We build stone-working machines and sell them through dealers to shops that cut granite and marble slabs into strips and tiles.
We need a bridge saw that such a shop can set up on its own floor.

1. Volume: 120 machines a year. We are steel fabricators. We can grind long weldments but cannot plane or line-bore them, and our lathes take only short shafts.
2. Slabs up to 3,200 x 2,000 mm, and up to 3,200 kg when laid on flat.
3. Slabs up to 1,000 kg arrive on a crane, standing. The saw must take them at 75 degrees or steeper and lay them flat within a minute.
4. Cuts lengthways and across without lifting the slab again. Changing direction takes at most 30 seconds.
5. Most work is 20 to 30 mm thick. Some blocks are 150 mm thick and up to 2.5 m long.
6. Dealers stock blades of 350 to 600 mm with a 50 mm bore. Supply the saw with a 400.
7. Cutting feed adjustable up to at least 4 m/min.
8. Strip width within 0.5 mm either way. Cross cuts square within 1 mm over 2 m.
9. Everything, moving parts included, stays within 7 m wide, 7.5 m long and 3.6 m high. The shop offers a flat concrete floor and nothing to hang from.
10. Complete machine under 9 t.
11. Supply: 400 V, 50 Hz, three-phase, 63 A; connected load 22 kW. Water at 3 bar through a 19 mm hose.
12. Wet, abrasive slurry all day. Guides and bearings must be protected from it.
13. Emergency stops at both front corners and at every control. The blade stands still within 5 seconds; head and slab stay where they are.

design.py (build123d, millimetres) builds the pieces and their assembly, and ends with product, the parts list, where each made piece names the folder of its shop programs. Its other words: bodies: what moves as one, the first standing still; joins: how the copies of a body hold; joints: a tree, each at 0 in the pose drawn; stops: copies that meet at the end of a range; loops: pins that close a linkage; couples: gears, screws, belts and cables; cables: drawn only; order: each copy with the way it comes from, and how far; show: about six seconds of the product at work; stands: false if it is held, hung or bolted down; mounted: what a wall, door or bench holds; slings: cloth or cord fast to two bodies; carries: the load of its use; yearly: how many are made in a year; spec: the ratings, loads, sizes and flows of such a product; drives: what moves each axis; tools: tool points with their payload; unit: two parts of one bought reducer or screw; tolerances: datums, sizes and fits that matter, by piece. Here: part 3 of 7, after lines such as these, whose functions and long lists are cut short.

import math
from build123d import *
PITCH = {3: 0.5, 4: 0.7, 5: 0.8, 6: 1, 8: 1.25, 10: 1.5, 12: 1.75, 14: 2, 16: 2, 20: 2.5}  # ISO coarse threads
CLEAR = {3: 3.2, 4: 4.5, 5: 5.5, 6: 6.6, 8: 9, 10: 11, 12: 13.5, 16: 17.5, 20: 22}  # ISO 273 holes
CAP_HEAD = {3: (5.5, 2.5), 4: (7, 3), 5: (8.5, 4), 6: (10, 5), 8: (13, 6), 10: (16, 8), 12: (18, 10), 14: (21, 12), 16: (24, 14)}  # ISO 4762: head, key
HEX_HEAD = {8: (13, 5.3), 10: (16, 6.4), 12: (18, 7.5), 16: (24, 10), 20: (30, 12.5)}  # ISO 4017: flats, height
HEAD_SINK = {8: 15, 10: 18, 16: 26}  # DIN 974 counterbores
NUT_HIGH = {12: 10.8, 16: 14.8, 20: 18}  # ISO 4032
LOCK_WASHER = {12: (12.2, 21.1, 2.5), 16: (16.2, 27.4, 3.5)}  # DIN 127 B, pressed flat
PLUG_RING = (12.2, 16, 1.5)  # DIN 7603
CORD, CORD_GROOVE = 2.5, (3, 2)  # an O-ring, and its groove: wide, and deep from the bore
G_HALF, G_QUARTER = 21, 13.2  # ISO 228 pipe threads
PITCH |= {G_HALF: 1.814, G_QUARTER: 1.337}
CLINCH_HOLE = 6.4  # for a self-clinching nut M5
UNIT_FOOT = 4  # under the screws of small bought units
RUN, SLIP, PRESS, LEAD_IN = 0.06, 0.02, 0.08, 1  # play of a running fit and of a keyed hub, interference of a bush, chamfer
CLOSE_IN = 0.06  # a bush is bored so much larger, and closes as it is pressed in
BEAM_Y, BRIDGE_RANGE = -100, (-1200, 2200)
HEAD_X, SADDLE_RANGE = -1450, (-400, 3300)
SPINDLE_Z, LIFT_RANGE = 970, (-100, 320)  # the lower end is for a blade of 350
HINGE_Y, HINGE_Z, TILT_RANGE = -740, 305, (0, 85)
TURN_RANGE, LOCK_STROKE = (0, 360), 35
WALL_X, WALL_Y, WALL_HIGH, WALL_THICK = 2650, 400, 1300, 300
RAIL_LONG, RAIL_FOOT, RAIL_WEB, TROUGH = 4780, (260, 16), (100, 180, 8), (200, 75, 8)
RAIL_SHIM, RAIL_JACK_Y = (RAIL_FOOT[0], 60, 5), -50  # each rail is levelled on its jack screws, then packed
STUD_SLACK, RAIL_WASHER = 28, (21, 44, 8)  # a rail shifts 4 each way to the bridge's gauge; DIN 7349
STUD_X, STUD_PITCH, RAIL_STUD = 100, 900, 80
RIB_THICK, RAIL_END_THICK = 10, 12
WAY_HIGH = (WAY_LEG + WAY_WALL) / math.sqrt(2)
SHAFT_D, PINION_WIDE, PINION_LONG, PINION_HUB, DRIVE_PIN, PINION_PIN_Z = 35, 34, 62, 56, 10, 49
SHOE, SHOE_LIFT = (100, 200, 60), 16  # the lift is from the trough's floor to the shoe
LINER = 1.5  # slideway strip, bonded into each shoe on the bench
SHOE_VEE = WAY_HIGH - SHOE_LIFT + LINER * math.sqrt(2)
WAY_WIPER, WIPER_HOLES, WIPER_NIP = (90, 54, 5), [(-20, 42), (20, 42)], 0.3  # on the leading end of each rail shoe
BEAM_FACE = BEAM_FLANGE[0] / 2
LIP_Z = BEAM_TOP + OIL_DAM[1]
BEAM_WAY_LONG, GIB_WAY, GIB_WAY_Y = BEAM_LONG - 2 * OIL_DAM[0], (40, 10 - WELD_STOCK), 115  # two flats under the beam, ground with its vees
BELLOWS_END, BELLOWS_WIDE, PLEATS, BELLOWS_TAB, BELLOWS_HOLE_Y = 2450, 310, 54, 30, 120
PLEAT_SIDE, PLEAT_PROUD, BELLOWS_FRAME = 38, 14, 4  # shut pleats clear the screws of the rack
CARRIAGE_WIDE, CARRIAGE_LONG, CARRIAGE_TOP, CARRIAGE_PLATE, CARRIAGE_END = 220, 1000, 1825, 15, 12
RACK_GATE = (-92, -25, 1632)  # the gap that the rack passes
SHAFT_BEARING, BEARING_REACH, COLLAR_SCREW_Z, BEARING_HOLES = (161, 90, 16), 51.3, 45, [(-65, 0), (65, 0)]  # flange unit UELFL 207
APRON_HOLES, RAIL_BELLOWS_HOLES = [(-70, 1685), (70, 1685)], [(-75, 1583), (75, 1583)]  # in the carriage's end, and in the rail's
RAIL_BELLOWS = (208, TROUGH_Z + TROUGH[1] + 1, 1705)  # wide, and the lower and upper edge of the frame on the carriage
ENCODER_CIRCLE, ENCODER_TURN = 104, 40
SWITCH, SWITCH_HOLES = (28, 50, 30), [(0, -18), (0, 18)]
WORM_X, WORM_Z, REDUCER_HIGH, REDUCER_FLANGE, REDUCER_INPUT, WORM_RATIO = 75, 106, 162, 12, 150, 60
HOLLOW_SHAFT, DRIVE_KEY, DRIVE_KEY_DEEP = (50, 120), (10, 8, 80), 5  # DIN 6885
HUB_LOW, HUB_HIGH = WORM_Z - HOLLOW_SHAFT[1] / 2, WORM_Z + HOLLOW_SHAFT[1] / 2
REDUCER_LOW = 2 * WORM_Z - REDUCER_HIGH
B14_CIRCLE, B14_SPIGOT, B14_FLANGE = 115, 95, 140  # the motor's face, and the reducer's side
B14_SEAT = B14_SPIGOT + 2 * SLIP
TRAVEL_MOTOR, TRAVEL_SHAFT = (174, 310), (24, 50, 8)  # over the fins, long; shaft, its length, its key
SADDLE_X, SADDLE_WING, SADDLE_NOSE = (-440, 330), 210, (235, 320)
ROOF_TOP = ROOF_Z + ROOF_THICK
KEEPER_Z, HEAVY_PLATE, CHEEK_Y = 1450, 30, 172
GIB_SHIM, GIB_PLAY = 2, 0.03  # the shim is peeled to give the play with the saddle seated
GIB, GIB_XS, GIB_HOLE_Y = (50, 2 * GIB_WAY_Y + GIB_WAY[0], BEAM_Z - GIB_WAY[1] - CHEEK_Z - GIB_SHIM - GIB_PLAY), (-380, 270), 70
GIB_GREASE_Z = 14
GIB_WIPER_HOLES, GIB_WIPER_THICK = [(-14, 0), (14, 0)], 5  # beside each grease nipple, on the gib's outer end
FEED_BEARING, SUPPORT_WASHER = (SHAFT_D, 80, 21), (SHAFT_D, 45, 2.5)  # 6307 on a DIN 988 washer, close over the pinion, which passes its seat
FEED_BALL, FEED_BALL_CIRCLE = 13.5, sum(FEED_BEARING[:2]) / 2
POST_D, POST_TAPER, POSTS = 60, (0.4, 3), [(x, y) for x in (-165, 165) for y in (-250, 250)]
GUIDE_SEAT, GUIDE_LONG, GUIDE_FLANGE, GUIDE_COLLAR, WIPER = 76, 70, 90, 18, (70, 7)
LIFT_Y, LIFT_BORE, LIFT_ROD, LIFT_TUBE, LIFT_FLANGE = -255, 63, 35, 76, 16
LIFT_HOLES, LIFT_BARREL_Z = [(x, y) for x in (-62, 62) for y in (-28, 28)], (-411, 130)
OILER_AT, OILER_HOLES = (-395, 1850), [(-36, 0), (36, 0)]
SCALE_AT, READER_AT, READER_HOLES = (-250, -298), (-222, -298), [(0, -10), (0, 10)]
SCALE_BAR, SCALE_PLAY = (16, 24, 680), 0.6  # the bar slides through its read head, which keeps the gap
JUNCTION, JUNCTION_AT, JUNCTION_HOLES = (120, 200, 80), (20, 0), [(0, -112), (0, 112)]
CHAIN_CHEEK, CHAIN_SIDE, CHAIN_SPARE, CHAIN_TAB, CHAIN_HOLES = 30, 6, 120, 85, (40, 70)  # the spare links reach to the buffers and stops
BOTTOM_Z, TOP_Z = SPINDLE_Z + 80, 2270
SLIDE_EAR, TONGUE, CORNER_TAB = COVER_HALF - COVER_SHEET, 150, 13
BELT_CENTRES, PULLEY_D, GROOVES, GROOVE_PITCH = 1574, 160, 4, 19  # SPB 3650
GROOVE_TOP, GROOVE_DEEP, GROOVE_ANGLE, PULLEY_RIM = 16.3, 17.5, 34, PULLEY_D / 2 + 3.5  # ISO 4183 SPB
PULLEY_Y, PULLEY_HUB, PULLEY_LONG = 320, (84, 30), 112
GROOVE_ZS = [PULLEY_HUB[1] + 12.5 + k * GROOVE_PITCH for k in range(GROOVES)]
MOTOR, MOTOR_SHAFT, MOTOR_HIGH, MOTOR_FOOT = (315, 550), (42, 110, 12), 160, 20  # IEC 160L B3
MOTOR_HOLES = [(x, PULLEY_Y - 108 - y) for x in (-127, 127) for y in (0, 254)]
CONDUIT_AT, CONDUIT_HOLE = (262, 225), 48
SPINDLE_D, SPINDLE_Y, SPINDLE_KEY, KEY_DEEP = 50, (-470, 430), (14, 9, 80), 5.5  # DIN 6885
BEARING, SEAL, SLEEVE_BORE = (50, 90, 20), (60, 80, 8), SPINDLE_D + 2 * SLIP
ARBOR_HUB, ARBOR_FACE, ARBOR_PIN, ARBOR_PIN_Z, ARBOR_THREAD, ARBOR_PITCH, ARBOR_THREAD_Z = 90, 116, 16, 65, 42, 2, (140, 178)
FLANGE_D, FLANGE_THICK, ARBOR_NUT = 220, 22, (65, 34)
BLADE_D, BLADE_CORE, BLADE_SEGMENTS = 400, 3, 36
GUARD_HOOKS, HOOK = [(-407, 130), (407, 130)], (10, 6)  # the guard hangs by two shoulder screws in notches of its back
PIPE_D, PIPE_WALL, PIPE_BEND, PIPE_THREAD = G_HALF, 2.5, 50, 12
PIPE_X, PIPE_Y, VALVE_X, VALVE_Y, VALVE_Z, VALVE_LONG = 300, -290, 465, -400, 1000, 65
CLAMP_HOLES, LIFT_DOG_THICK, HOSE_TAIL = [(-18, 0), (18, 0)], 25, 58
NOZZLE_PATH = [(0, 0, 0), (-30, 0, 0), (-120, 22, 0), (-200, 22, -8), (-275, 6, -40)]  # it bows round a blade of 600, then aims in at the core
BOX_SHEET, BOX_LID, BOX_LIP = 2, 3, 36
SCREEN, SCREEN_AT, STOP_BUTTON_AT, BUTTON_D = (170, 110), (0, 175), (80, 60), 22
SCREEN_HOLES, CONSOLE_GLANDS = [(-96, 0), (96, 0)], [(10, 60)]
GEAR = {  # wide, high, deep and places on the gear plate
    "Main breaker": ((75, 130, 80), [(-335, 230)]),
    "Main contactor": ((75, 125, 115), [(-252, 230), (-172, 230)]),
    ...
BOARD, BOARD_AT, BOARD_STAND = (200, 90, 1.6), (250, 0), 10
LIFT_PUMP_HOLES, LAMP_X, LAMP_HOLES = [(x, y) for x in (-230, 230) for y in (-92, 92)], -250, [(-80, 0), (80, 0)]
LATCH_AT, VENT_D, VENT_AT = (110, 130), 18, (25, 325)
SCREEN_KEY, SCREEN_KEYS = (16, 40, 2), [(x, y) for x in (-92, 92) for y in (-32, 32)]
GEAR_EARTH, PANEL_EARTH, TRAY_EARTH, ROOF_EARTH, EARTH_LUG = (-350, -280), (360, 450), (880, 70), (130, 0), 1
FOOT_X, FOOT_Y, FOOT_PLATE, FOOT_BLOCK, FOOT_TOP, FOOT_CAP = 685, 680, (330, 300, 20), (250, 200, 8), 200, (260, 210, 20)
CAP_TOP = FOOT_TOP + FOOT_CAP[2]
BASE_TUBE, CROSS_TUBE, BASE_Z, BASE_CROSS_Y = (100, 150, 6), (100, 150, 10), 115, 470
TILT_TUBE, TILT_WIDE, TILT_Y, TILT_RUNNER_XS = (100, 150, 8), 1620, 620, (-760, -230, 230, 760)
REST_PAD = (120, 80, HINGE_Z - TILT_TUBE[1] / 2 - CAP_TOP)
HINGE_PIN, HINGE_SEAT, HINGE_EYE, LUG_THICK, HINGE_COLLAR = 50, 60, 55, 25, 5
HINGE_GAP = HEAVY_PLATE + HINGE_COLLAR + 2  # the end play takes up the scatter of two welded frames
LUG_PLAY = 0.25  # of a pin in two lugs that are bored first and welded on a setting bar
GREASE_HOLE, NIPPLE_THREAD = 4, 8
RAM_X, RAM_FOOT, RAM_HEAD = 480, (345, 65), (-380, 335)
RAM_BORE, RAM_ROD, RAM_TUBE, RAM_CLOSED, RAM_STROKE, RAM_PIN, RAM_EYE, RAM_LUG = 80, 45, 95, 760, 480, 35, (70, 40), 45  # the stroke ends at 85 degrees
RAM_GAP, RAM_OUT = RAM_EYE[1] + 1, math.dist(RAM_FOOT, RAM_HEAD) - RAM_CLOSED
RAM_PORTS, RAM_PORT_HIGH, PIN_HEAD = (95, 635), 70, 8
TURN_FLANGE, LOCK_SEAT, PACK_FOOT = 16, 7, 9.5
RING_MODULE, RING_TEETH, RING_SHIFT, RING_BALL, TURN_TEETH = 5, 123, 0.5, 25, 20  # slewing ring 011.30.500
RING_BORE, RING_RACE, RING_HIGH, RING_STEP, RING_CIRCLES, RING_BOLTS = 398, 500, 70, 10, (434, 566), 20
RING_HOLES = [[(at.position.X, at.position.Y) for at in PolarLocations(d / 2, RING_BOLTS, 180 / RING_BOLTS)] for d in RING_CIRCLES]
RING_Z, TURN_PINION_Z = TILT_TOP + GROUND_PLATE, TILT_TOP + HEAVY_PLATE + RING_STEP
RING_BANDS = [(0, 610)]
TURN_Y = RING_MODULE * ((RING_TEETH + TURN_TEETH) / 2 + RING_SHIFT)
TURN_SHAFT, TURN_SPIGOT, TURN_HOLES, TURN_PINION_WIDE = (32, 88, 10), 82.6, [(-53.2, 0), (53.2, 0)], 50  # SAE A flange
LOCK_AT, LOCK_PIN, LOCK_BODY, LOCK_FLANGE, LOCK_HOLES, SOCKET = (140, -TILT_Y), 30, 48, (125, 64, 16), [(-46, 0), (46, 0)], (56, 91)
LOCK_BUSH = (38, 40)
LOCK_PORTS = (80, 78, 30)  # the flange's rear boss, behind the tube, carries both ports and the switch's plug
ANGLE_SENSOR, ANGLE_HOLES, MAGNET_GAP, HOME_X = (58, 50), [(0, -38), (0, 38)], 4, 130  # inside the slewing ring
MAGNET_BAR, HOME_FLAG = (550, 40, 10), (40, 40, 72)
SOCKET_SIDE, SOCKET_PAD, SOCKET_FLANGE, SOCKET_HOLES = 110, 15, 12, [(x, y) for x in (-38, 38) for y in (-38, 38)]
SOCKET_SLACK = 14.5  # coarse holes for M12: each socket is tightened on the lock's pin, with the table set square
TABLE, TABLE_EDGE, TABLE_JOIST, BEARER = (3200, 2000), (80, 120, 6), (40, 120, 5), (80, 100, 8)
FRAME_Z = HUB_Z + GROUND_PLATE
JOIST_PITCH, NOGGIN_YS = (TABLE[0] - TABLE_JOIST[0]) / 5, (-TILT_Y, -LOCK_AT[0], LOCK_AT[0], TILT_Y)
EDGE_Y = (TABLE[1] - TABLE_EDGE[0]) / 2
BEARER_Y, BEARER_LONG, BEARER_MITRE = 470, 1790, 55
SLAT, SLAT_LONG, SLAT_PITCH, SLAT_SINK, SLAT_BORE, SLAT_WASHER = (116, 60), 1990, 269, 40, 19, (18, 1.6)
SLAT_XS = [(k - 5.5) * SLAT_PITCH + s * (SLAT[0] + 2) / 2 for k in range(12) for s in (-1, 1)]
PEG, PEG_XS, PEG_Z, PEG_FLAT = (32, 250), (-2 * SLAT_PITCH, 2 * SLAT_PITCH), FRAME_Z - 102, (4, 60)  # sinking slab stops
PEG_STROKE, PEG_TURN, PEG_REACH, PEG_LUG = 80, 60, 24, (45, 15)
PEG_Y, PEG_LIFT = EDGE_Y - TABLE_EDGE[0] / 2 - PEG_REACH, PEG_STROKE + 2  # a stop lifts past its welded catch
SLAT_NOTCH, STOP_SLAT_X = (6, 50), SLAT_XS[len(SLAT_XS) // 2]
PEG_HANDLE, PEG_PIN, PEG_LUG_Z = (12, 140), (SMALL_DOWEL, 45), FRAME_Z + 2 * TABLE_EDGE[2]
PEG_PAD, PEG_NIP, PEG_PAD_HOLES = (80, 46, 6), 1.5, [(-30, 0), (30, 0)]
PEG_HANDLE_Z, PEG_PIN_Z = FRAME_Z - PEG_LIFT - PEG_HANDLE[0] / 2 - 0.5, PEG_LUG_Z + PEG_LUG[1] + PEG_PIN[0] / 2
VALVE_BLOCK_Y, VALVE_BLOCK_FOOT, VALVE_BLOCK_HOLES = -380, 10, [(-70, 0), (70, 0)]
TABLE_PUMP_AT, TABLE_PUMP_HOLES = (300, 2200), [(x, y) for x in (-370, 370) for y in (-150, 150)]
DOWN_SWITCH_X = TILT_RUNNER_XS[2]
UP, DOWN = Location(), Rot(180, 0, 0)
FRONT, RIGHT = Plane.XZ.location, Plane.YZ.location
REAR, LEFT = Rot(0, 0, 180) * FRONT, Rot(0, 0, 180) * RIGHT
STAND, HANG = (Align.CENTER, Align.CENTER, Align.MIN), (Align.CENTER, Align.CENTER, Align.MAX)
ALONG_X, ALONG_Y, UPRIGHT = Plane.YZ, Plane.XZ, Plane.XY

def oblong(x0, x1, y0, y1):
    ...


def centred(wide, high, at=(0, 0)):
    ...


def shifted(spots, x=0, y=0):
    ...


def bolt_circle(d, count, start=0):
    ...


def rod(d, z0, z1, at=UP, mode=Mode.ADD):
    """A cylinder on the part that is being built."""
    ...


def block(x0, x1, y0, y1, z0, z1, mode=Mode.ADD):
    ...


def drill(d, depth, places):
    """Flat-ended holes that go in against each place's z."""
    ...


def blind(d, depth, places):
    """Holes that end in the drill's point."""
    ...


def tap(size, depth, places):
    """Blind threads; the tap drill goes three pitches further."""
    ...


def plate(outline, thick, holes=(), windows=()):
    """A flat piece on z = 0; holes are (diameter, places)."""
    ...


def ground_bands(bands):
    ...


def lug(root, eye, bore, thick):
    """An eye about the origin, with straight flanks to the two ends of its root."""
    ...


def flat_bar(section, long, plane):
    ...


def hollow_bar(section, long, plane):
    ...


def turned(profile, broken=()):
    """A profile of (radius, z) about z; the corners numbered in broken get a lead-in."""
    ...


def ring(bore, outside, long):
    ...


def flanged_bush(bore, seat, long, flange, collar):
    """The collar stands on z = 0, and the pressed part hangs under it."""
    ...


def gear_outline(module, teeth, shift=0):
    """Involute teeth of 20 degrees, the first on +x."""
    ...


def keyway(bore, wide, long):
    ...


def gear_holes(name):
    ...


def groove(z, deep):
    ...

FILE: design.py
def make_foot_block():
    with BuildPart() as foot:
        add(hollow_bar(FOOT_BLOCK, FOOT_TOP - FOOT_PLATE[2], UPRIGHT))
        drill(CLEAR[8], FOOT_BLOCK[2], [Pos(FOOT_BLOCK[0] / 2, 50, -60) * RIGHT])  # vent
    return foot.part


def make_foot_cap():
    return plate(centred(*FOOT_CAP[:2]), FOOT_CAP[2])


def make_base_front():
    return hollow_bar(BASE_TUBE, 2 * FOOT_X - FOOT_BLOCK[0], ALONG_X)


def make_base_side():
    return hollow_bar(BASE_TUBE, 2 * FOOT_Y - FOOT_BLOCK[1], ALONG_Y)


def make_base_cross():
    with BuildPart() as cross:
        add(hollow_bar(CROSS_TUBE, 2 * FOOT_X - BASE_TUBE[0], ALONG_X))
        drill(5, CROSS_TUBE[2], [(DOWN_SWITCH_X + x, y, CROSS_TUBE[1] / 2) for x, y in SWITCH_HOLES])
    return cross.part


def make_rest_pad():
    return plate(centred(*REST_PAD[:2]), REST_PAD[2])


def make_hinge_lug():
    return lug([(-40, CAP_TOP - HINGE_Z), (62, CAP_TOP - HINGE_Z)], HINGE_EYE, HINGE_PIN, LUG_THICK)


def make_hinge_knuckle():
    reach = -TILT_Y - TILT_TUBE[0] / 2 - HINGE_Y
    return lug([(reach, -58), (reach, 58)], HINGE_EYE, HINGE_SEAT, HEAVY_PLATE)


def make_hinge_bush():
    return flanged_bush(HINGE_PIN, HINGE_SEAT, HEAVY_PLATE, HINGE_SEAT + 14, HINGE_COLLAR)


def make_ram_foot_lug():
    reach, low = BASE_CROSS_Y - CROSS_TUBE[0] / 2 - RAM_FOOT[0], BASE_Z - RAM_FOOT[1]
    return lug([(reach, low - 54), (reach, low + 54)], RAM_LUG, RAM_PIN, LUG_THICK)


def make_ram_head_lug():
    reach, low = -TILT_Y + TILT_TUBE[0] / 2 - RAM_HEAD[0], HINGE_Z - RAM_HEAD[1]
    return lug([(reach, low + 58), (reach, low - 58)], RAM_LUG, RAM_PIN, LUG_THICK)


def pin_length(gap):
    return gap + 2 * LUG_THICK + 0.5


def headed_pin(d, gap):
    long, shank = pin_length(gap), (d - LUG_PLAY) / 2
    with BuildPart() as pin:
        add(turned([(0, -long), (shank, -long), (shank, 0), (d / 2 + 6, 0), (d / 2 + 6, PIN_HEAD), (0, PIN_HEAD)], (1, 4)))
        tap(12, 26, [Pos(0, 0, -long) * DOWN])
    return pin.part


def grease_z(gap):
    return -LUG_THICK - gap / 2


def greased_pin(d, gap):
    with BuildPart() as pin:
        add(headed_pin(d, gap))
        drill(6, NIPPLE_THREAD, [(0, 0, PIN_HEAD)])
        blind(6 - PITCH[6], PIN_HEAD - grease_z(gap) + GREASE_HOLE, [(0, 0, PIN_HEAD)])
        drill(GREASE_HOLE, d / 2, [Pos(0, d / 2, grease_z(gap)) * REAR])
    return pin.part


def make_hinge_pin():
    return greased_pin(HINGE_PIN, HINGE_GAP)


def make_ram_pin():
    return greased_pin(RAM_PIN, RAM_GAP)


def make_tilt_front():
    with BuildPart() as front:
        add(hollow_bar(TILT_TUBE, TILT_WIDE, ALONG_X))
        drill(LOCK_BODY + 0.5, TILT_TUBE[2], [(LOCK_AT[0], 0, TILT_TUBE[1] / 2)])
        drill(8, TILT_TUBE[2], [(LOCK_AT[0] + x, y, TILT_TUBE[1] / 2) for x, y in LOCK_HOLES])
    return front.part


def make_tilt_rear():
    return hollow_bar(TILT_TUBE, TILT_WIDE, ALONG_X)


def make_tilt_runner():
    return hollow_bar(TILT_TUBE, 2 * TILT_Y - TILT_TUBE[0], ALONG_Y)


def make_valve_runner():
    with BuildPart() as runner:
        add(make_tilt_runner())
        drill(8, TILT_TUBE[2], [Pos(TILT_TUBE[0] / 2, VALVE_BLOCK_Y + y, z) * RIGHT for y, z in VALVE_BLOCK_HOLES])
    return runner.part


def make_ring_seat():
    holes = [(120, [(0, -115), (0, 115)]), (16, RING_HOLES[0]), (TURN_SPIGOT, [(0, TURN_Y)]), (12, shifted(TURN_HOLES, y=TURN_Y)), (5, ANGLE_HOLES + shifted(SWITCH_HOLES, HOME_X))]
    with BuildPart() as seat:
        add(plate(oblong(-255, 255, -270, TURN_Y + 90), HEAVY_PLATE, holes))
        ground_bands(RING_BANDS)
    return seat.part


def turn_pinion_blank():
    return turned(oblong((TURN_SHAFT[0] + SLIP) / 2, RING_MODULE * (TURN_TEETH + 2) / 2, 0, TURN_PINION_WIDE), (0, 3))


def make_turn_pinion():
    with BuildPart() as pinion:
        add(turn_pinion_blank())
        extrude(gear_outline(RING_MODULE, TURN_TEETH), TURN_PINION_WIDE, dir=(0, 0, 1), mode=Mode.INTERSECT)
        keyway(TURN_SHAFT[0], TURN_SHAFT[2], TURN_PINION_WIDE)
    return pinion.part


def make_hub_plate():
    holes = [(RING_RACE - 10, [(0, 0)]), (CLEAR[16], RING_HOLES[1])]
    with BuildPart() as hub:
        add(plate(centred(JOIST_PITCH + 2 * TABLE_JOIST[0], 2 * BEARER_Y - BEARER[0]), HEAVY_PLATE, holes))
        ground_bands(RING_BANDS)
    return hub.part


def make_magnet_bar():
    return plate(centred(*MAGNET_BAR[:2]), MAGNET_BAR[2], [(10, [(0, 0)])])


def make_home_flag():
    """It stands over the home switch only with the slab stops at the hinge's side."""
    return flat_bar(HOME_FLAG[:2], HOME_FLAG[2], UPRIGHT)


def make_table_edge():
    with BuildPart() as edge:
        add(hollow_bar(TABLE_EDGE, TABLE[0] - 2 * BOX_LID, ALONG_X))
        drill(6, TABLE_EDGE[2], [(x, 0, TABLE_EDGE[1] / 2) for x in SLAT_XS])
    return edge.part


def make_edge_cap():
    return plate(centred(*TABLE_EDGE[:2]), BOX_LID)


def make_table_joist():
    return hollow_bar(TABLE_JOIST, TABLE[1] - 2 * TABLE_EDGE[0], ALONG_Y)


def make_table_noggin():
    return hollow_bar(TABLE_JOIST, JOIST_PITCH - TABLE_JOIST[0], ALONG_X)


def make_table_bearer():
    run, half = BEARER[1] / 2 * math.tan(math.radians(BEARER_MITRE)), BEARER_LONG / 2
    with BuildPart() as bearer:
        add(hollow_bar(BEARER, BEARER_LONG + 4 * run, ALONG_X))
        with BuildSketch(Plane.XZ):
            Polygon((2 * run - half, -BEARER[1]), (half - 2 * run, -BEARER[1]), (half + 2 * run, BEARER[1]), (-half - 2 * run, BEARER[1]), align=None)
        extrude(amount=BEARER[0], both=True, mode=Mode.INTERSECT)
    return bearer.part


def make_socket_pad():
    return plate(centred(SOCKET_SIDE, SOCKET_SIDE), SOCKET_PAD, [(12, SOCKET_HOLES)])


def make_socket_flange():
    return plate(centred(SOCKET_SIDE, SOCKET_SIDE), SOCKET_FLANGE, [(SOCKET_SLACK, SOCKET_HOLES)])


def make_lock_socket():
    (d, long), (seat, deep) = SOCKET, LOCK_BUSH
    return turned([(0, deep), (seat / 2, deep), (seat / 2, 0), (d / 2, 0), (d / 2, long), (0, long)], (2, 3))


def make_lock_bush():
    return turned(oblong((LOCK_PIN + CLOSE_IN) / 2, (LOCK_BUSH[0] + PRESS) / 2, 0, LOCK_BUSH[1]), (0, 2))


def make_slat():
    places = [(0, y, SLAT[1] / 2) for y in (-EDGE_Y, EDGE_Y)]
    with BuildPart() as slat:
        add(flat_bar(SLAT, SLAT_LONG, ALONG_Y))
        drill(CLEAR[6], SLAT[1], places)
        drill(SLAT_BORE, SLAT_SINK, places)
    return slat.part


def make_stop_slat():
    (deep, long), (wide, high) = SLAT_NOTCH, SLAT
    with BuildPart() as slat:
        add(make_slat())
        with Locations(*[(wide / 2, y) for y in (-PEG_Y, PEG_Y)]):
            Box(2 * deep, long, high, mode=Mode.SUBTRACT)
    return slat.part


def peg_seats():
    """Where the handle and the rest pin start in a sunk stop, each pointing out along its z."""
    return [Pos(0, 0, z - PEG_Z) * Rot(0, 0, turn) * RIGHT * Pos(0, 0, 2 - PEG[0] / 2) for z, turn in ((PEG_HANDLE_Z, PEG_TURN - 90), (PEG_PIN_Z, PEG_TURN))]


def make_slab_stop():
    """Lifted between two slats and turned by its handle, it stands on its pin with its round side to the slab.
    Turned back, its flat frees the slab's edge, and it sinks below the blade's reach."""
    (d, long), (deep, high) = PEG, PEG_FLAT
    with BuildPart() as stop:
        rod(d, 0, long)
        block(-d / 2, d / 2, d / 2 - deep, d / 2, long - high, long, Mode.SUBTRACT)
        for (size, _), seat in zip((PEG_HANDLE, PEG_PIN), peg_seats()):
            rod(size, -d, d, seat, Mode.SUBTRACT)
    return stop.part


def make_slab_stop_lug():
    """The stop's pin passes the notch of the upper lug; the lower lug is turned over, and catches it."""
    half, thick = PEG_LUG
    with BuildPart() as guide:
        with BuildSketch() as outline:
            Polygon(*oblong(-half, half, -PEG_REACH, half), align=None)
            chamfer(outline.vertices().group_by(Axis.Y)[-1], 15)
            Circle(PEG[0] / 2 + 0.3, mode=Mode.SUBTRACT)
            Rectangle(PEG_PIN[1] - PEG[0] / 2 + 4, PEG_PIN[0] + 3, PEG_TURN, align=(Align.MIN, Align.CENTER), mode=Mode.SUBTRACT)
            with Locations(*PEG_PAD_HOLES):
                Circle(2.5, mode=Mode.SUBTRACT)
        extrude(amount=thick)
    return guide.part


def make_slab_stop_pad():
    """Under the lower lug, it grips the stop with about 40 N, so that it neither drops nor turns by itself."""
    return plate(centred(*PEG_PAD[:2]), PEG_PAD[2], [(PEG[0] - PEG_NIP, [(0, 0)]), (CLEAR[5], PEG_PAD_HOLES)])


# ======== Bought fasteners


def make_cap_screw(size, long):
    head, key = CAP_HEAD[size]
    with BuildPart() as screw:
        rod(size, -long, 0)
        rod(head, 0, size)
        with BuildSketch(Plane.XY.offset(size)):
            RegularPolygon(key / 2, 6, major_radius=False)
        extrude(amount=-0.55 * size, mode=Mode.SUBTRACT)
    return screw.part


def make_sunk_screw(size, long):
    head = 2.24 * size
    with BuildPart() as screw:
        add(turned([(0, 0), (head / 2, 0), (size / 2, (size - head) / 2), (size / 2, -long), (0, -long)]))
        with BuildSketch():
            RegularPolygon(CAP_HEAD[size][1] / 2, 6, major_radius=False)
        extrude(amount=-0.4 * size, mode=Mode.SUBTRACT)
    return screw.part


def hexagon(flats, high, bore=0):
    with BuildPart() as prism:
        with BuildSketch():
            RegularPolygon(flats / 2, 6, major_radius=False)
            if bore:
                Circle(bore / 2, mode=Mode.SUBTRACT)
        extrude(amount=high)
    return prism.part


def make_hex_bolt(size, long):
    with BuildPart() as bolt:
        add(hexagon(*HEX_HEAD[size]))
        rod(size, -long, 0)
    return bolt.part


def make_stud(long):
    with BuildPart() as stud:
        rod(20, -long, 0)
    return stud.part


def make_nut(size):
    return hexagon(HEX_HEAD[size][0], NUT_HIGH[size], size)


def make_locking_nut(size):
    with BuildPart() as nut:
        add(make_nut(size))
        with Locations((0, 0, NUT_HIGH[size])):
            add(ring(size, 1.4 * size, 0.3 * size))
    return nut.part


def make_lock_washer(size):
    return ring(*LOCK_WASHER[size])


def make_support_washer():
    return ring(*SUPPORT_WASHER)


def make_plug_ring():
    return ring(*PLUG_RING)


def make_slat_screw():
    wide, thick = SLAT_WASHER
    with BuildPart() as screw:
        add(make_cap_screw(6, 30))
        rod(wide, -thick, 0)
    return screw.part


def make_guard_hook():
    d, long = HOOK
    with BuildPart() as screw:
        rod(8, -11, 0)
        rod(d, 0, long)
        rod(16, long, long + 3.8)
        block(-8, 8, -1, 1, long + 2, long + 3.8, Mode.SUBTRACT)
    return screw.part


def make_grease_nipple():
    with BuildPart() as nipple:
        add(hexagon(7, 3))
        add(turned([(0, -5.5), (3, -5.5), (3, 3), (2.2, 5), (2.2, 6), (3.25, 8), (2, 10.5), (0, 10.5)]))
    return nipple.part


def make_earth_lug():
    with BuildPart() as tag:
        add(plate(oblong(-5, 5, -5, 20), EARTH_LUG, [(CLEAR[5], [(0, 0)])]))
        block(-3, 3, 10, 20, 0, 6)
    return tag.part


def make_gib_shim():
    return plate(centred(*GIB[:2]), GIB_SHIM, [(CLEAR[12], [(0, -GIB_HOLE_Y), (0, GIB_HOLE_Y)])])


def make_rail_shim():
    wide, long, thick = RAIL_SHIM
    return plate(centred(wide, long), thick, windows=[oblong(x - CLEAR[20] / 2, x + CLEAR[20] / 2, -long, CLEAR[20] / 2) for x in (-STUD_X, STUD_X)])


def make_rail_washer():
    return ring(*RAIL_WASHER)


def make_way_liner():
    face = SHOE_VEE - LINER * math.sqrt(2)
    with BuildPart() as liner:
        with BuildSketch(ALONG_Y):
            Polygon((SHOE_VEE, 0), (0, SHOE_VEE), (-SHOE_VEE, 0), (-face, 0), (0, face), (face, 0), align=None)
        extrude(amount=SHOE[1] / 2, both=True)
    return liner.part


def make_way_wiper():
    (wide, high, thick), lip = WAY_WIPER, WAY_HIGH - SHOE_LIFT - WIPER_NIP
    return plate([(-wide / 2, 0), (-lip, 0), (0, lip), (lip, 0), (wide / 2, 0), (wide / 2, high), (-wide / 2, high)], thick, [(CLEAR[5], WIPER_HOLES)])


def make_gib_wiper():
    """The grease nipple is the origin, and passes the middle hole; the lip bears on the flat above."""
    half, lip = GIB_WAY[0] / 2, GIB[2] + GIB_PLAY + WIPER_NIP - GIB_GREASE_Z
    return plate(oblong(-half, half, 1 - GIB_GREASE_Z, lip), GIB_WIPER_THICK, [(CLEAR[5], GIB_WIPER_HOLES), (12, [(0, 0)])])


def make_clinch_nut():
    return turned([(2.5, -0.9), (CLINCH_HOLE / 2, -0.9), (CLINCH_HOLE / 2, 0), (4.35, 0), (4.35, 2), (2.5, 2)])


def make_dowel(d, long):
    with BuildPart() as pin:
        rod(d, 0, long)
    return pin.part


def make_arbor_nut():
    return hexagon(*ARBOR_NUT, ARBOR_THREAD)

def make_key(wide, high, long):
    with BuildPart() as key:
        with BuildSketch():
            SlotOverall(long, wide, rotation=90)
        extrude(amount=high)
    return key.part


def make_board_standoff():
    with BuildPart() as pillar:
        add(hexagon(5.5, BOARD_STAND))
        rod(3, -6, 0)
        drill(3, 7, [(0, 0, BOARD_STAND)])
    return pillar.part


def make_rail_buffer():
    return turned([(0, -10), (3, -10), (3, 0), (12.5, 0), (12.5, 25), (0, 25)], (4,))


# ======== Bought drives and bearings


def finned_motor(size, shaft):
    """Stator housing, end shield, fan cowl and terminal box; the shaft's shoulder is z = 0."""
    d, long = size
    front, back = -0.2 * d, 0.42 * d - long
    with BuildPart() as motor:
        with BuildSketch(Plane.XY.offset(back)):
            Circle(0.43 * d)
            with PolarLocations(0.45 * d, 28):
                Rectangle(0.1 * d, 0.018 * d)
        extrude(amount=front - back)
        add(turned([(0, front), (0.44 * d, front), (0.4 * d, front / 2), (0.2 * d, -2), (0, -2)]))
        add(turned([(0, -long), (0.42 * d, -long), (d / 2, 0.08 * d - long), (d / 2, back), (0, back)]))
        block(-0.26 * d, 0.26 * d, 0.4 * d, 0.76 * d, front - 0.6 * d, front - 0.08 * d)
        rod(0.5 * d + 1, back - 1, front + 1, mode=Mode.SUBTRACT)  # the stator's bore
        rod(shaft + RUN, back - 31, 0, mode=Mode.SUBTRACT)
        with Locations((0, 0, -long)):
            with PolarLocations(0.26 * d, 12):
                Box(0.22 * d, 0.05 * d, 12, mode=Mode.SUBTRACT)  # air grille
    return motor.part


def keyed_end(shaft):
    d, long, key = shaft
    rod(d, 0, long)
    block(0, d / 2 + 3, -key / 2, key / 2, long - min(0.8 * long, 40) - 5, long - 5)


def motor_rotor(size, shaft):
    d, long = size
    with BuildPart() as rotor:
        keyed_end(shaft)
        rod(shaft[0], 0.42 * d - long - 30, 0)
        rod(0.5 * d, 0.42 * d - long, -0.2 * d)
    return rotor.part


def make_travel_motor():
    with BuildPart() as motor:
        add(finned_motor(TRAVEL_MOTOR, TRAVEL_SHAFT[0]))
        rod(B14_FLANGE, -22, 0)
        rod(B14_SPIGOT, 0, 3)
        rod(TRAVEL_SHAFT[0] + RUN, -22, 3, mode=Mode.SUBTRACT)
        drill(8, 16, bolt_circle(B14_CIRCLE, 4, 45))
    return motor.part


def make_travel_rotor():
    return motor_rotor(TRAVEL_MOTOR, TRAVEL_SHAFT)


def make_spindle_motor():
    with BuildPart() as motor:
        add(finned_motor(MOTOR, MOTOR_SHAFT[0]))
        for x0, x1, web in ((-157, -70, -90), (70, 157, 70)):
            block(x0, x1, -MOTOR_HIGH, MOTOR_FOOT - MOTOR_HIGH, -390, -80)
            block(web, web + 20, -MOTOR_HIGH, -95, -390, -80)
        drill(14.5, MOTOR_FOOT, [Pos(x, -MOTOR_HIGH, y - PULLEY_Y) * FRONT for x, y in MOTOR_HOLES])
    return motor.part


def make_spindle_rotor():
    with BuildPart() as rotor:
        add(motor_rotor(MOTOR, MOTOR_SHAFT))
        rod(MOTOR_SHAFT[0] + 10, -1.5, 0)
        drill(16, 36, [(0, 0, MOTOR_SHAFT[1])])  # DIN 332
    return rotor.part


def reducer_input():
    """The motor's face on the reducer, with z into the reducer."""
    return Pos(WORM_X, -REDUCER_INPUT, WORM_Z) * REAR


def make_reducer_housing():
    low, way = REDUCER_LOW, reducer_input()
    with BuildPart() as housing:
        rod(172, low, REDUCER_HIGH)
        rod(B14_SPIGOT, low - 3, REDUCER_HIGH + 3)
        block(36, 114, -80, 80, low, REDUCER_HIGH)
        rod(66, 0, REDUCER_INPUT + 88, way)
        rod(B14_FLANGE, 0, REDUCER_FLANGE, way)
        rod(48, REDUCER_INPUT + 84, REDUCER_INPUT + 88, way, Mode.SUBTRACT)  # the worm's end cover
        drill(11, 12, [way * Pos(x, y, REDUCER_INPUT + 80) for x in (-26, 26) for y in (-47, 47)])
        rod(B14_SEAT, 0, 4, way, Mode.SUBTRACT)
        rod(36 + RUN, 0, REDUCER_INPUT + 70.5, way, Mode.SUBTRACT)
        drill(CLEAR[8], REDUCER_FLANGE, [way * Pos(x, y, REDUCER_FLANGE) for x, y in bolt_circle(B14_CIRCLE, 4, 45)])
        rod(HOLLOW_SHAFT[0] + RUN, HUB_LOW, HUB_HIGH, mode=Mode.SUBTRACT)
        rod(120, WORM_Z - 15.1, WORM_Z + 15.1, mode=Mode.SUBTRACT)
        drill(8, 14, [Pos(x, y, low) * DOWN for x, y in bolt_circle(B14_CIRCLE, 4, 45)])
    return housing.part


def make_reducer_wheel():
    with BuildPart() as wheel:
        rod(HOLLOW_SHAFT[0], HUB_LOW, HUB_HIGH)
        rod(113, WORM_Z - 15, WORM_Z + 15)
        rod(SHAFT_D, HUB_LOW, HUB_HIGH, mode=Mode.SUBTRACT)
        keyway(SHAFT_D, DRIVE_KEY[0], HUB_HIGH)
    return wheel.part


def make_reducer_worm():
    with BuildPart() as worm:
        rod(36, 4, REDUCER_INPUT + 70)
        rod(TRAVEL_SHAFT[0] + SLIP, 0, TRAVEL_SHAFT[1] + 1, mode=Mode.SUBTRACT)
        keyway(TRAVEL_SHAFT[0], TRAVEL_SHAFT[2], TRAVEL_SHAFT[1])
    return worm.part


def make_shaft_bearing():
    long, wide, thick = SHAFT_BEARING
    with BuildPart() as housing:
        with BuildSketch():
            Ellipse(long / 2, wide / 2)
        extrude(amount=thick)
        rod(wide - 4, 0, 34)
        rod(48 + RUN, 0, 34, mode=Mode.SUBTRACT)
        rod(60 + RUN, 13 - RUN, 25 + RUN, mode=Mode.SUBTRACT)
        drill(16, thick, [(*at, thick) for at in BEARING_HOLES])
    return housing.part


def make_shaft_bearing_ring():
    with BuildPart() as inner:
        rod(48, 0.5, BEARING_REACH)
        rod(60, 13, 25)  # its row of balls
        rod(55, 35, BEARING_REACH)  # the locking collar
        rod(SHAFT_D - RUN, 0, BEARING_REACH, mode=Mode.SUBTRACT)
        drill(8, 28, [Pos(0, -28, COLLAR_SCREW_Z) * FRONT])
    return inner.part


def make_collar_screw():
    with BuildPart() as screw:
        add(turned(oblong(0, 4, -10, 0), (1,)))
        add(Pos(0, 0, -4) * hexagon(4, 4), mode=Mode.SUBTRACT)
    return screw.part


def make_bearing_inner(size=BEARING):
    bore, outside, wide = size
    return ring(bore, (bore + outside) / 2 - RUN, wide)


def make_bearing_outer(size=BEARING):
    bore, outside, wide = size
    return ring((bore + outside) / 2, outside, wide)


def make_feed_bearing_inner():
    with BuildPart() as inner:
        add(make_bearing_inner(FEED_BEARING))
        with Locations((0, 0, FEED_BEARING[2] / 2)):
            Torus(FEED_BALL_CIRCLE / 2, FEED_BALL / 2)  # its row of balls
    return inner.part


def make_feed_bearing_outer():
    with BuildPart() as outer:
        add(make_bearing_outer(FEED_BEARING))
        with Locations((0, 0, FEED_BEARING[2] / 2)):
            Torus(FEED_BALL_CIRCLE / 2, (FEED_BALL + RUN) / 2, mode=Mode.SUBTRACT)
    return outer.part


def lip_seal(bore, outside, wide):
    return turned([(bore / 2, 0), (bore / 2 + 1.5, 0), (bore / 2 + 2, wide - 2), (outside / 2 - 1.5, wide - 2), (outside / 2 - 1.5, 0), (outside / 2, 0), (outside / 2, wide), (bore / 2, wide)])


def make_shaft_seal():
    return lip_seal(*SEAL)


def make_o_ring(bore):
    with BuildPart() as cord:
        Torus(bore / 2 - CORD_GROOVE[1] + CORD / 2, CORD / 2)
    return cord.part


def make_post_wiper():
    return lip_seal(POST_D, *WIPER)


def make_belt():
    edge = GROOVE_PITCH / 2
    ribs = [corner for z in GROOVE_ZS for corner in [(PULLEY_RIM + 1, z - GROOVE_TOP / 2), *groove(z, 13), (PULLEY_RIM + 1, z + GROOVE_TOP / 2)]]
    band = [(PULLEY_RIM + 1, GROOVE_ZS[-1] + edge), (PULLEY_RIM + 3, GROOVE_ZS[-1] + edge), (PULLEY_RIM + 3, GROOVE_ZS[0] - edge), (PULLEY_RIM + 1, GROOVE_ZS[0] - edge)]
    with BuildPart() as belt:
        with BuildSketch(Plane.XZ) as section:
            Polygon(*ribs, *band, align=None)
        revolve(axis=-Axis.Z, revolution_arc=180)
        extrude(section.sketch, BELT_CENTRES, dir=(0, 1, 0))
        add(belt.part.rotate(Axis((0, BELT_CENTRES / 2, 0), (0, 0, 1)), 180))
    return belt.part


def make_blade():
    rim, proud = BLADE_D / 2, 0.6  # the diamond segments stand proud of the core
    section = [(SPINDLE_D / 2, 0), (rim - 12, 0), (rim - 12, -proud), (rim, -proud)]
    with BuildPart() as blade:
        add(turned(section + [(r, BLADE_CORE - z) for r, z in section[::-1]]))
        with PolarLocations(rim, BLADE_SEGMENTS):
            Box(56, 9, 4 * BLADE_CORE, mode=Mode.SUBTRACT)
    return blade.part


def make_slewing_inner():
    with BuildPart() as inner:
        rod(RING_RACE - 0.1, 0, RING_HIGH)
        rod(RING_RACE + RING_BALL - 0.1, RING_STEP + 18, RING_STEP + 18 + RING_BALL)  # its row of balls
        rod(RING_BORE, 0, RING_HIGH, mode=Mode.SUBTRACT)
        drill(CLEAR[16], RING_HIGH, [(x, y, RING_HIGH) for x, y in RING_HOLES[0]])
    return inner.part


def make_slewing_gear():
    with BuildPart() as outer:
        extrude(gear_outline(RING_MODULE, RING_TEETH, RING_SHIFT), RING_HIGH - RING_STEP, dir=(0, 0, 1))
        rod(600, 0, RING_HIGH)
        rod(RING_RACE, 0, RING_HIGH, mode=Mode.SUBTRACT)
        rod(RING_RACE + RING_BALL, 18 - RUN, 18 + RING_BALL, mode=Mode.SUBTRACT)
        drill(16, 32, [(x, y, RING_HIGH) for x, y in RING_HOLES[1]])
    return outer.part


# ======== Bought hydraulics and water fittings


def make_lift_barrel():
    low, high = LIFT_BARREL_Z
    with BuildPart() as barrel:
        rod(LIFT_TUBE, low, high)
        add(plate(centred(150, 84), LIFT_FLANGE, [(CLEAR[10], LIFT_HOLES)]))
        block(-30, 30, 30, 80, 50, 110)  # load-holding valve, with both ports
        rod(LIFT_BORE, low + 20, high - 50, mode=Mode.SUBTRACT)
        rod(LIFT_ROD + 0.1, high - 50, high, mode=Mode.SUBTRACT)
    return barrel.part


def make_lift_rod():
    """Its shoulder, under the top plate, is z = 0."""
    piston = ROOF_TOP + LIFT_BARREL_Z[0] + 20.5 - LIFT_RANGE[0] - TOP_Z
    with BuildPart() as ram:
        rod(LIFT_BORE - 0.1, piston, piston + 50)
        rod(LIFT_ROD, piston, 0)
        rod(20, 0, HEAVY_PLATE + 28)
    return ram.part


def ram_eye(z, way):
    d, wide = RAM_EYE
    rod(d, -wide / 2, wide / 2, Pos(0, 0, z) * RIGHT)
    block(-wide / 2, wide / 2, -0.4 * d, 0.4 * d, *sorted((z, z + 40 * way)))
    rod(RAM_PIN + 0.1, -wide / 2, wide / 2, Pos(0, 0, z) * RIGHT, Mode.SUBTRACT)


def make_tilt_barrel():
    with BuildPart() as barrel:
        rod(RAM_TUBE, 52, RAM_CLOSED - 55)
        block(-RAM_EYE[1] / 2, RAM_EYE[1] / 2, -28, 28, 30, 52)
        ram_eye(0, 1)
        for z in RAM_PORTS:
            rod(32, 0, RAM_PORT_HIGH, Pos(0, 0, z) * REAR)  # port with its load-holding valve
        rod(RAM_BORE, 75, 75 + RAM_STROKE + 64, mode=Mode.SUBTRACT)
        rod(RAM_ROD + 0.1, 75, RAM_CLOSED, mode=Mode.SUBTRACT)
    return barrel.part


def make_tilt_rod():
    with BuildPart() as ram:
        rod(RAM_BORE - 0.1, 75, 75 + 64)
        rod(RAM_ROD, 75, RAM_CLOSED - 52)
        rod(RAM_EYE[1] - 1, RAM_CLOSED - 52, RAM_CLOSED - 30)
        ram_eye(RAM_CLOSED, -1)
        for x in (-RAM_ROD, RAM_EYE[1] / 2):
            block(x, x + RAM_ROD - RAM_EYE[1] / 2, -RAM_ROD, RAM_ROD, RAM_CLOSED - 68, RAM_CLOSED, Mode.SUBTRACT)  # spanner flats
    return ram.part


def make_turn_motor():
    with BuildPart() as motor:
        with BuildSketch():
            SlotOverall(132, 50)
            Circle(50)
        extrude(amount=-TURN_FLANGE)
        rod(92, -160, 0)
        rod(TURN_SPIGOT - 0.05, 0, 8)
        block(-35, 35, -62, 0, -90, -30)
        drill(CLEAR[12], TURN_FLANGE, TURN_HOLES)
        drill(22, 160, [(x, y, -TURN_FLANGE) for x, y in TURN_HOLES])
        rod(40 + RUN, -80.5, 8, mode=Mode.SUBTRACT)
    return motor.part


def make_turn_motor_shaft():
    with BuildPart() as shaft:
        keyed_end(TURN_SHAFT)
        rod(40, -80, HEAVY_PLATE + RING_STEP)
        drill(12, 28, [(0, 0, TURN_SHAFT[1])])
    return shaft.part


def make_lock_cylinder():
    wide, deep, thick = LOCK_FLANGE
    with BuildPart() as body:
        add(plate(centred(wide, deep), thick, [(CLEAR[8], LOCK_HOLES)]))
        rod(LOCK_BODY, -110, 0)
        for start, low in ((deep / 2, 0), (TILT_TUBE[0] / 2 + 2, thick - LOCK_PORTS[2])):
            block(-LOCK_PORTS[0] / 2, LOCK_PORTS[0] / 2, start, LOCK_PORTS[1], low, thick)
        drill(HEAD_SINK[8], thick - LOCK_SEAT, [(x, y, thick) for x, y in LOCK_HOLES])
        rod(40, -100, -100 + LOCK_STROKE + 22, mode=Mode.SUBTRACT)
        rod(LOCK_PIN, -100, thick, mode=Mode.SUBTRACT)
    return body.part


def make_lock_piston():
    low, top, pin = LOCK_STROKE - 99, LOCK_FLANGE[2] + LOCK_STROKE, LOCK_PIN / 2 - 0.05
    return turned([(0, low), (19.95, low), (19.95, low + 20), (pin, low + 20), (pin, top - 8), (pin - 3, top), (0, top)])


def make_valve_block():
    with BuildPart() as valve:
        add(plate(centred(170, 100), VALVE_BLOCK_FOOT, [(CLEAR[8], VALVE_BLOCK_HOLES)]))
        block(-52, 52, -50, 50, 0, 45)
        add(turned([(0, 45), (46, 45), (46, 75), (36, 92), (16, 100), (0, 100)]))
    return valve.part


def power_pack(long, wide, tank, motor, holes, hole):
    """A foot, a tank, a lying motor and a stack of solenoid valves."""
    with BuildPart() as pack:
        add(plate(centred(2 * holes[-1][0] + 2 * hole + 10, 2 * holes[-1][1] + 2 * hole + 10), PACK_FOOT, [(hole, holes)]))
        block(-long / 2, long / 2, -wide / 2, wide / 2, 0, tank)
        rod(motor, -long / 2, 0.1 * long, Pos(0, 0, tank + motor / 2 - 5) * RIGHT)
        block(0.1 * long, 0.45 * long, -0.3 * wide, 0.3 * wide, tank, tank + 0.6 * motor)
        for k in range(3):
            rod(0.28 * motor, -0.45 * wide, 0.45 * wide, Pos((0.16 + 0.11 * k) * long, 0, tank + 0.66 * motor) * FRONT)
    return pack.part


def make_table_pump():
    return power_pack(680, 380, 240, 200, TABLE_PUMP_HOLES, CLEAR[20])


def make_lift_pump():
    return power_pack(430, 160, 150, 140, LIFT_PUMP_HOLES, CLEAR[6])


def make_way_oiler():
    with BuildPart() as oiler:
        add(plate(centred(90, 50), UNIT_FOOT, [(CLEAR[5], OILER_HOLES)]))
        block(-28, 28, -75, 60, 0, 62)
        rod(30, 0, 85, Pos(0, 0, 36) * Rot(-90, 0, 0))
        rod(18, -100, 0, Pos(12, 0, 42) * Rot(-90, 0, 0))
    return oiler.part


def make_water_valve():
    with BuildPart() as valve:
        add(hexagon(27, VALVE_LONG))
        rod(36, 16, VALVE_LONG - 16)
        rod(G_HALF, VALVE_LONG, VALVE_LONG + 10)
        rod(12, 0, 34, Pos(0, 0, VALVE_LONG / 2) * REAR)
        rod(15, 0, VALVE_LONG + 10, mode=Mode.SUBTRACT)
        rod(G_HALF, 0, PIPE_THREAD, mode=Mode.SUBTRACT)
        rod(22 + RUN, -12, 12, Pos(0, 0, VALVE_LONG / 2) * REAR, Mode.SUBTRACT)
        rod(8 + RUN, 0, 34, Pos(0, 0, VALVE_LONG / 2) * REAR, Mode.SUBTRACT)
    return valve.part


def make_water_valve_handle():
    with BuildPart() as handle:
        rod(22, -11.95, 11.95)
        rod(8, 0, 40)
        block(-7, 7, -30, 28, 35, 48)
        rod(15, -12, 12, FRONT, Mode.SUBTRACT)
    return handle.part


def make_hose_tail():
    with BuildPart() as tail:
        add(hexagon(27, 18))
        rod(30, 18, HOSE_TAIL)  # the ferrule, crimped on the hose
        rod(15, 0, HOSE_TAIL, mode=Mode.SUBTRACT)
        rod(G_HALF, 0, PIPE_THREAD, mode=Mode.SUBTRACT)
    return tail.part


def make_manifold_plug():
    with BuildPart() as plug:
        add(hexagon(24, 8))
        rod(G_HALF, -10, 0)
    return plug.part


def nozzle_path(side):
    """Before the blade (-1) or behind it (1)."""
    return [Vector(x, side * y, z) for x, y, z in NOZZLE_PATH]


def nozzle_end(side):
    *_, before, end = nozzle_path(side)
    return Plane(end, z_dir=end - before).location


def make_nozzle_hose(side):
    with BuildPart() as hose:
        with BuildLine() as path:
            FilletPolyline(*nozzle_path(side), radius=120)
        with BuildSketch(Plane.YZ):
            Circle(8)
            Circle(4, mode=Mode.SUBTRACT)
        sweep(path=path.wire())
        with Locations(*[Plane(path.wire() @ (k / 14), z_dir=path.wire() % (k / 14)).location for k in range(1, 14)]):
            add(turned([(6, -7), (10, -4), (10, 2), (6, 7)]))  # its ball joints
        with Locations(RIGHT):
            add(ring(8, G_QUARTER, 8))
    return hose.part


def make_nozzle_tip():
    return turned([(4, 0), (10, 0), (10, 14), (5, 45), (3, 45)])


def make_pipe_clamp():
    with BuildPart() as half:
        add(plate(centred(52, 28), PIPE_X - SLIDE_EAR - 0.5, [(CLEAR[6], CLAMP_HOLES)]))
        rod(PIPE_D, -14, 14, Pos(0, 0, PIPE_X - SLIDE_EAR) * FRONT, Mode.SUBTRACT)
    return half.part


def bellows(long):
    """From the beam's end at x = 0 to the saddle at x = -long, with a frame and a tab at each end and a guide frame midway."""
    high, half, frame, cloth = ROOF_TOP - LIP_Z, BELLOWS_WIDE / 2, BELLOWS_FRAME, 1.5
    step, top = (long - 2 * frame) / (2 * PLEATS), high + PLEAT_PROUD
    fold = math.sqrt(PLEAT_SIDE**2 - step**2)
    crest = [(-frame - k * step, top - fold * (1 - k % 2)) for k in range(2 * PLEATS + 1)]
    with BuildPart() as cover:
        with BuildSketch(Plane.XZ):
            Polygon((-frame, 1), *crest, (frame - long, 1), align=None)
        extrude(amount=half, both=True)
        block(-(long + frame) / 2, (frame - long) / 2, -half - 2, half + 2, 1, top + 1)
        with BuildSketch(Plane.XZ):
            Polygon((-frame, 0), *shifted(crest, y=-cloth), (frame - long, 0), align=None)
        extrude(amount=half - cloth, both=True, mode=Mode.SUBTRACT)
        block(-frame, 0, -half, half, 0, high)
        block(0, BELLOWS_TAB, -BEAM_FACE, BEAM_FACE, 0, frame)
        block(-long, frame - long, -half, half, top - PLEAT_SIDE - 2, high + frame)
        block(-long - BELLOWS_TAB, -long, -BEAM_FACE, BEAM_FACE, high, high + frame)
        drill(CLEAR[6], frame, [(x, y, z + frame) for x, z in ((BELLOWS_TAB / 2, 0), (-long - BELLOWS_TAB / 2, high)) for y in (-BELLOWS_HOLE_Y, BELLOWS_HOLE_Y)])
    return cover.part


def make_left_bellows():
    return bellows(BELLOWS_END + HEAD_X + SADDLE_X[0])


def make_right_bellows():
    return bellows(BELLOWS_END - HEAD_X - SADDLE_X[1])


def rail_bellows(shift):
    """From the carriage at y = 0 to the outside of the rail's end at y = -long, with a frame at each end and a guide frame midway."""
    long = RAIL_LONG / 2 + RAIL_END_THICK - CARRIAGE_LONG / 2 - CARRIAGE_END + shift
    (wide, low, high), frame, cloth = RAIL_BELLOWS, BELLOWS_FRAME, 1.5
    half, step, top = wide / 2, (long - frame) / (2 * PLEATS), RACK_GATE[2] + PLEAT_SIDE
    fold = math.sqrt(PLEAT_SIDE**2 - step**2)
    crest = [(-frame - k * step, top - fold * (1 - k % 2)) for k in range(2 * PLEATS + 1)]
    with BuildPart() as cover:
        with BuildSketch(ALONG_X):
            Polygon((-frame, low), *crest, (-long, low), align=None)
        extrude(amount=half, both=True)
        block(-half - 2, half + 2, -(long + frame) / 2, (frame - long) / 2, low, top + 1)
        with BuildSketch(ALONG_X):
            Polygon((-frame, low - 1), *shifted(crest, y=-cloth), (-long, low - 1), align=None)
        extrude(amount=half - cloth, both=True, mode=Mode.SUBTRACT)
        block(-half, half, -frame, 0, low, high)
        block(RACK_GATE[0], -RACK_GATE[0], -frame, 0, low, RACK_GATE[2], Mode.SUBTRACT)
        block(-half, half, -long - frame, -long, RAIL_BELLOWS_HOLES[0][1] - 9, top)
        drill(CLEAR[6], frame, [Pos(x, end - frame, z) * FRONT for end, holes in ((0, APRON_HOLES), (-long, RAIL_BELLOWS_HOLES)) for x, z in holes])
    return cover.part


def make_front_rail_bellows():
    return rail_bellows(BEAM_Y - WALL_Y)


def make_rear_rail_bellows():
    return rail_bellows(WALL_Y - BEAM_Y)


# ======== Bought electrics


def make_proximity_switch():
    with BuildPart() as switch:
        add(plate(centred(*SWITCH[:2]), SWITCH[2], [(CLEAR[5], SWITCH_HOLES)]))
        chamfer(switch.edges().filter_by(Axis.Z).filter_by(lambda e: abs(e.center().X) > 10), 3)
    return switch.part


def make_encoder():
    with BuildPart() as encoder:
        add(plate(centred(120, 20), UNIT_FOOT, [(CLEAR[5], bolt_circle(ENCODER_CIRCLE, 2))]))
        rod(80, 0, 42)
        rod(46 + RUN, 0, 42, mode=Mode.SUBTRACT)
    return encoder.part


def make_encoder_hub():
    return turned([((SHAFT_D - RUN) / 2, 2), (23, 2), (23, 43), (27, 43), (27, 53), ((SHAFT_D - RUN) / 2, 53)])


def make_angle_sensor():
    with BuildPart() as sensor:
        add(plate(centred(24, 90), UNIT_FOOT, [(CLEAR[5], ANGLE_HOLES)]))
        rod(ANGLE_SENSOR[0], 0, ANGLE_SENSOR[1])
    return sensor.part


def make_angle_magnet():
    reach = FRAME_Z - RING_Z - ANGLE_SENSOR[1] - MAGNET_GAP
    with BuildPart() as marker:
        add(hexagon(17, reach))
        rod(22, reach - 8, reach)
        rod(10, -MAGNET_BAR[2], 0)
    return marker.part


def make_lift_scale():
    with BuildPart() as scale_bar:
        Box(*SCALE_BAR, align=HANG)
        drill(8, 18, [UP])
    return scale_bar.part


def make_scale_reader():
    x = SCALE_AT[0] - READER_AT[0]
    guide = centred(SCALE_BAR[0] + SCALE_PLAY, SCALE_BAR[1] + SCALE_PLAY, (x, 0))
    return plate(oblong(x - 13, 8, -17, 17), SWITCH[2], [(CLEAR[5], READER_HOLES)], [guide])


def make_junction_box():
    with BuildPart() as box:
        Box(*JUNCTION, align=STAND)
        fillet(box.edges().filter_by(Axis.Z), 8)
        add(plate(centred(40, JUNCTION[1] + 44), UNIT_FOOT, [(CLEAR[6], JUNCTION_HOLES)]))
    return box.part


def make_switchgear(name):
    """A panel-mounted unit: foot, terminal steps above and below, and a raised front."""
    (wide, high, deep), _ = GEAR[name]
    with BuildPart() as unit:
        add(plate(centred(wide, high + 36), UNIT_FOOT, [(CLEAR[5], gear_holes(name))]))
        Box(wide, high, 0.7 * deep, align=STAND)
        Box(wide, 0.6 * high, deep, align=STAND)
        with Locations((0, 0, 0.7 * deep)):
            with GridLocations(18, 0.8 * high, wide // 20, 2):
                Box(8, 6, 10, mode=Mode.SUBTRACT)
    return unit.part


def make_chain_bracket(chain):
    """The end of a drag chain, whose links leave toward -x; the cables are tied to its floor."""
    half, high = chain[0] / 2, chain[1]
    with BuildPart() as bracket:
        add(plate(oblong(-CHAIN_CHEEK, CHAIN_TAB, -half, half), UNIT_FOOT, [(CLEAR[6], [(along, 0) for along in CHAIN_HOLES])]))
        for y in (-half, half - CHAIN_SIDE):
            block(-CHAIN_CHEEK, 0, y, y + CHAIN_SIDE, 0, high)
    return bracket.part


def make_cable_gland(d):
    with BuildPart() as gland:
        add(hexagon(d + 6, 8))
        rod(d, -12, 0)
        rod(d + 4, 8, 28)
        rod(d - 7, -12, 28, mode=Mode.SUBTRACT)
    return gland.part


def make_gland_nut(d):
    return hexagon(d + 6, 6, d)


def make_cable_bush():
    return flanged_bush(CONDUIT_HOLE - 6, CONDUIT_HOLE, 6, CONDUIT_HOLE + 8, 3)


def make_vent_plug():
    return turned([(0, -6), (VENT_D / 2, -6), (VENT_D / 2, 0), (12, 0), (12, 3), (8, 6), (0, 6)])


def make_touch_screen():
    with BuildPart() as screen:
        add(plate(centred(SCREEN[0] + 40, SCREEN[1] + 20), UNIT_FOOT, [(CLEAR[5], SCREEN_HOLES)]))
        Box(*SCREEN, 35, align=HANG)
        block(-77, 77, -44, 44, 3, 4, Mode.SUBTRACT)
        with Locations(*[(*at, UNIT_FOOT) for at in SCREEN_KEYS]):
            Box(*SCREEN_KEY, align=STAND)
    return screen.part


def panel_switch(head):
    return turned([(0, -45), (10, -45), (10, -14), (BUTTON_D / 2, -14), (BUTTON_D / 2, 0), (14.5, 0), (14.5, 9), *head])


def make_push_button():
    return panel_switch([(11, 9), (11, 12), (0, 12)])


def make_stop_button():
    return panel_switch([(9, 9), (9, 20), (20, 20), (20, 28), (12, 33), (0, 33)])


def station_box(size, holes, buttons=()):
    """A moulded case on two lugs, with threads for its buttons."""
    with BuildPart() as case:
        Box(*size, align=STAND)
        fillet(case.edges().filter_by(Axis.Z), 8)
        if holes:
            add(plate(centred(40, size[1] + 44), UNIT_FOOT, [(CLEAR[6], holes)]))
        if buttons:
            drill(BUTTON_D, 50, [(*at, size[2]) for at in buttons])
    return case.part
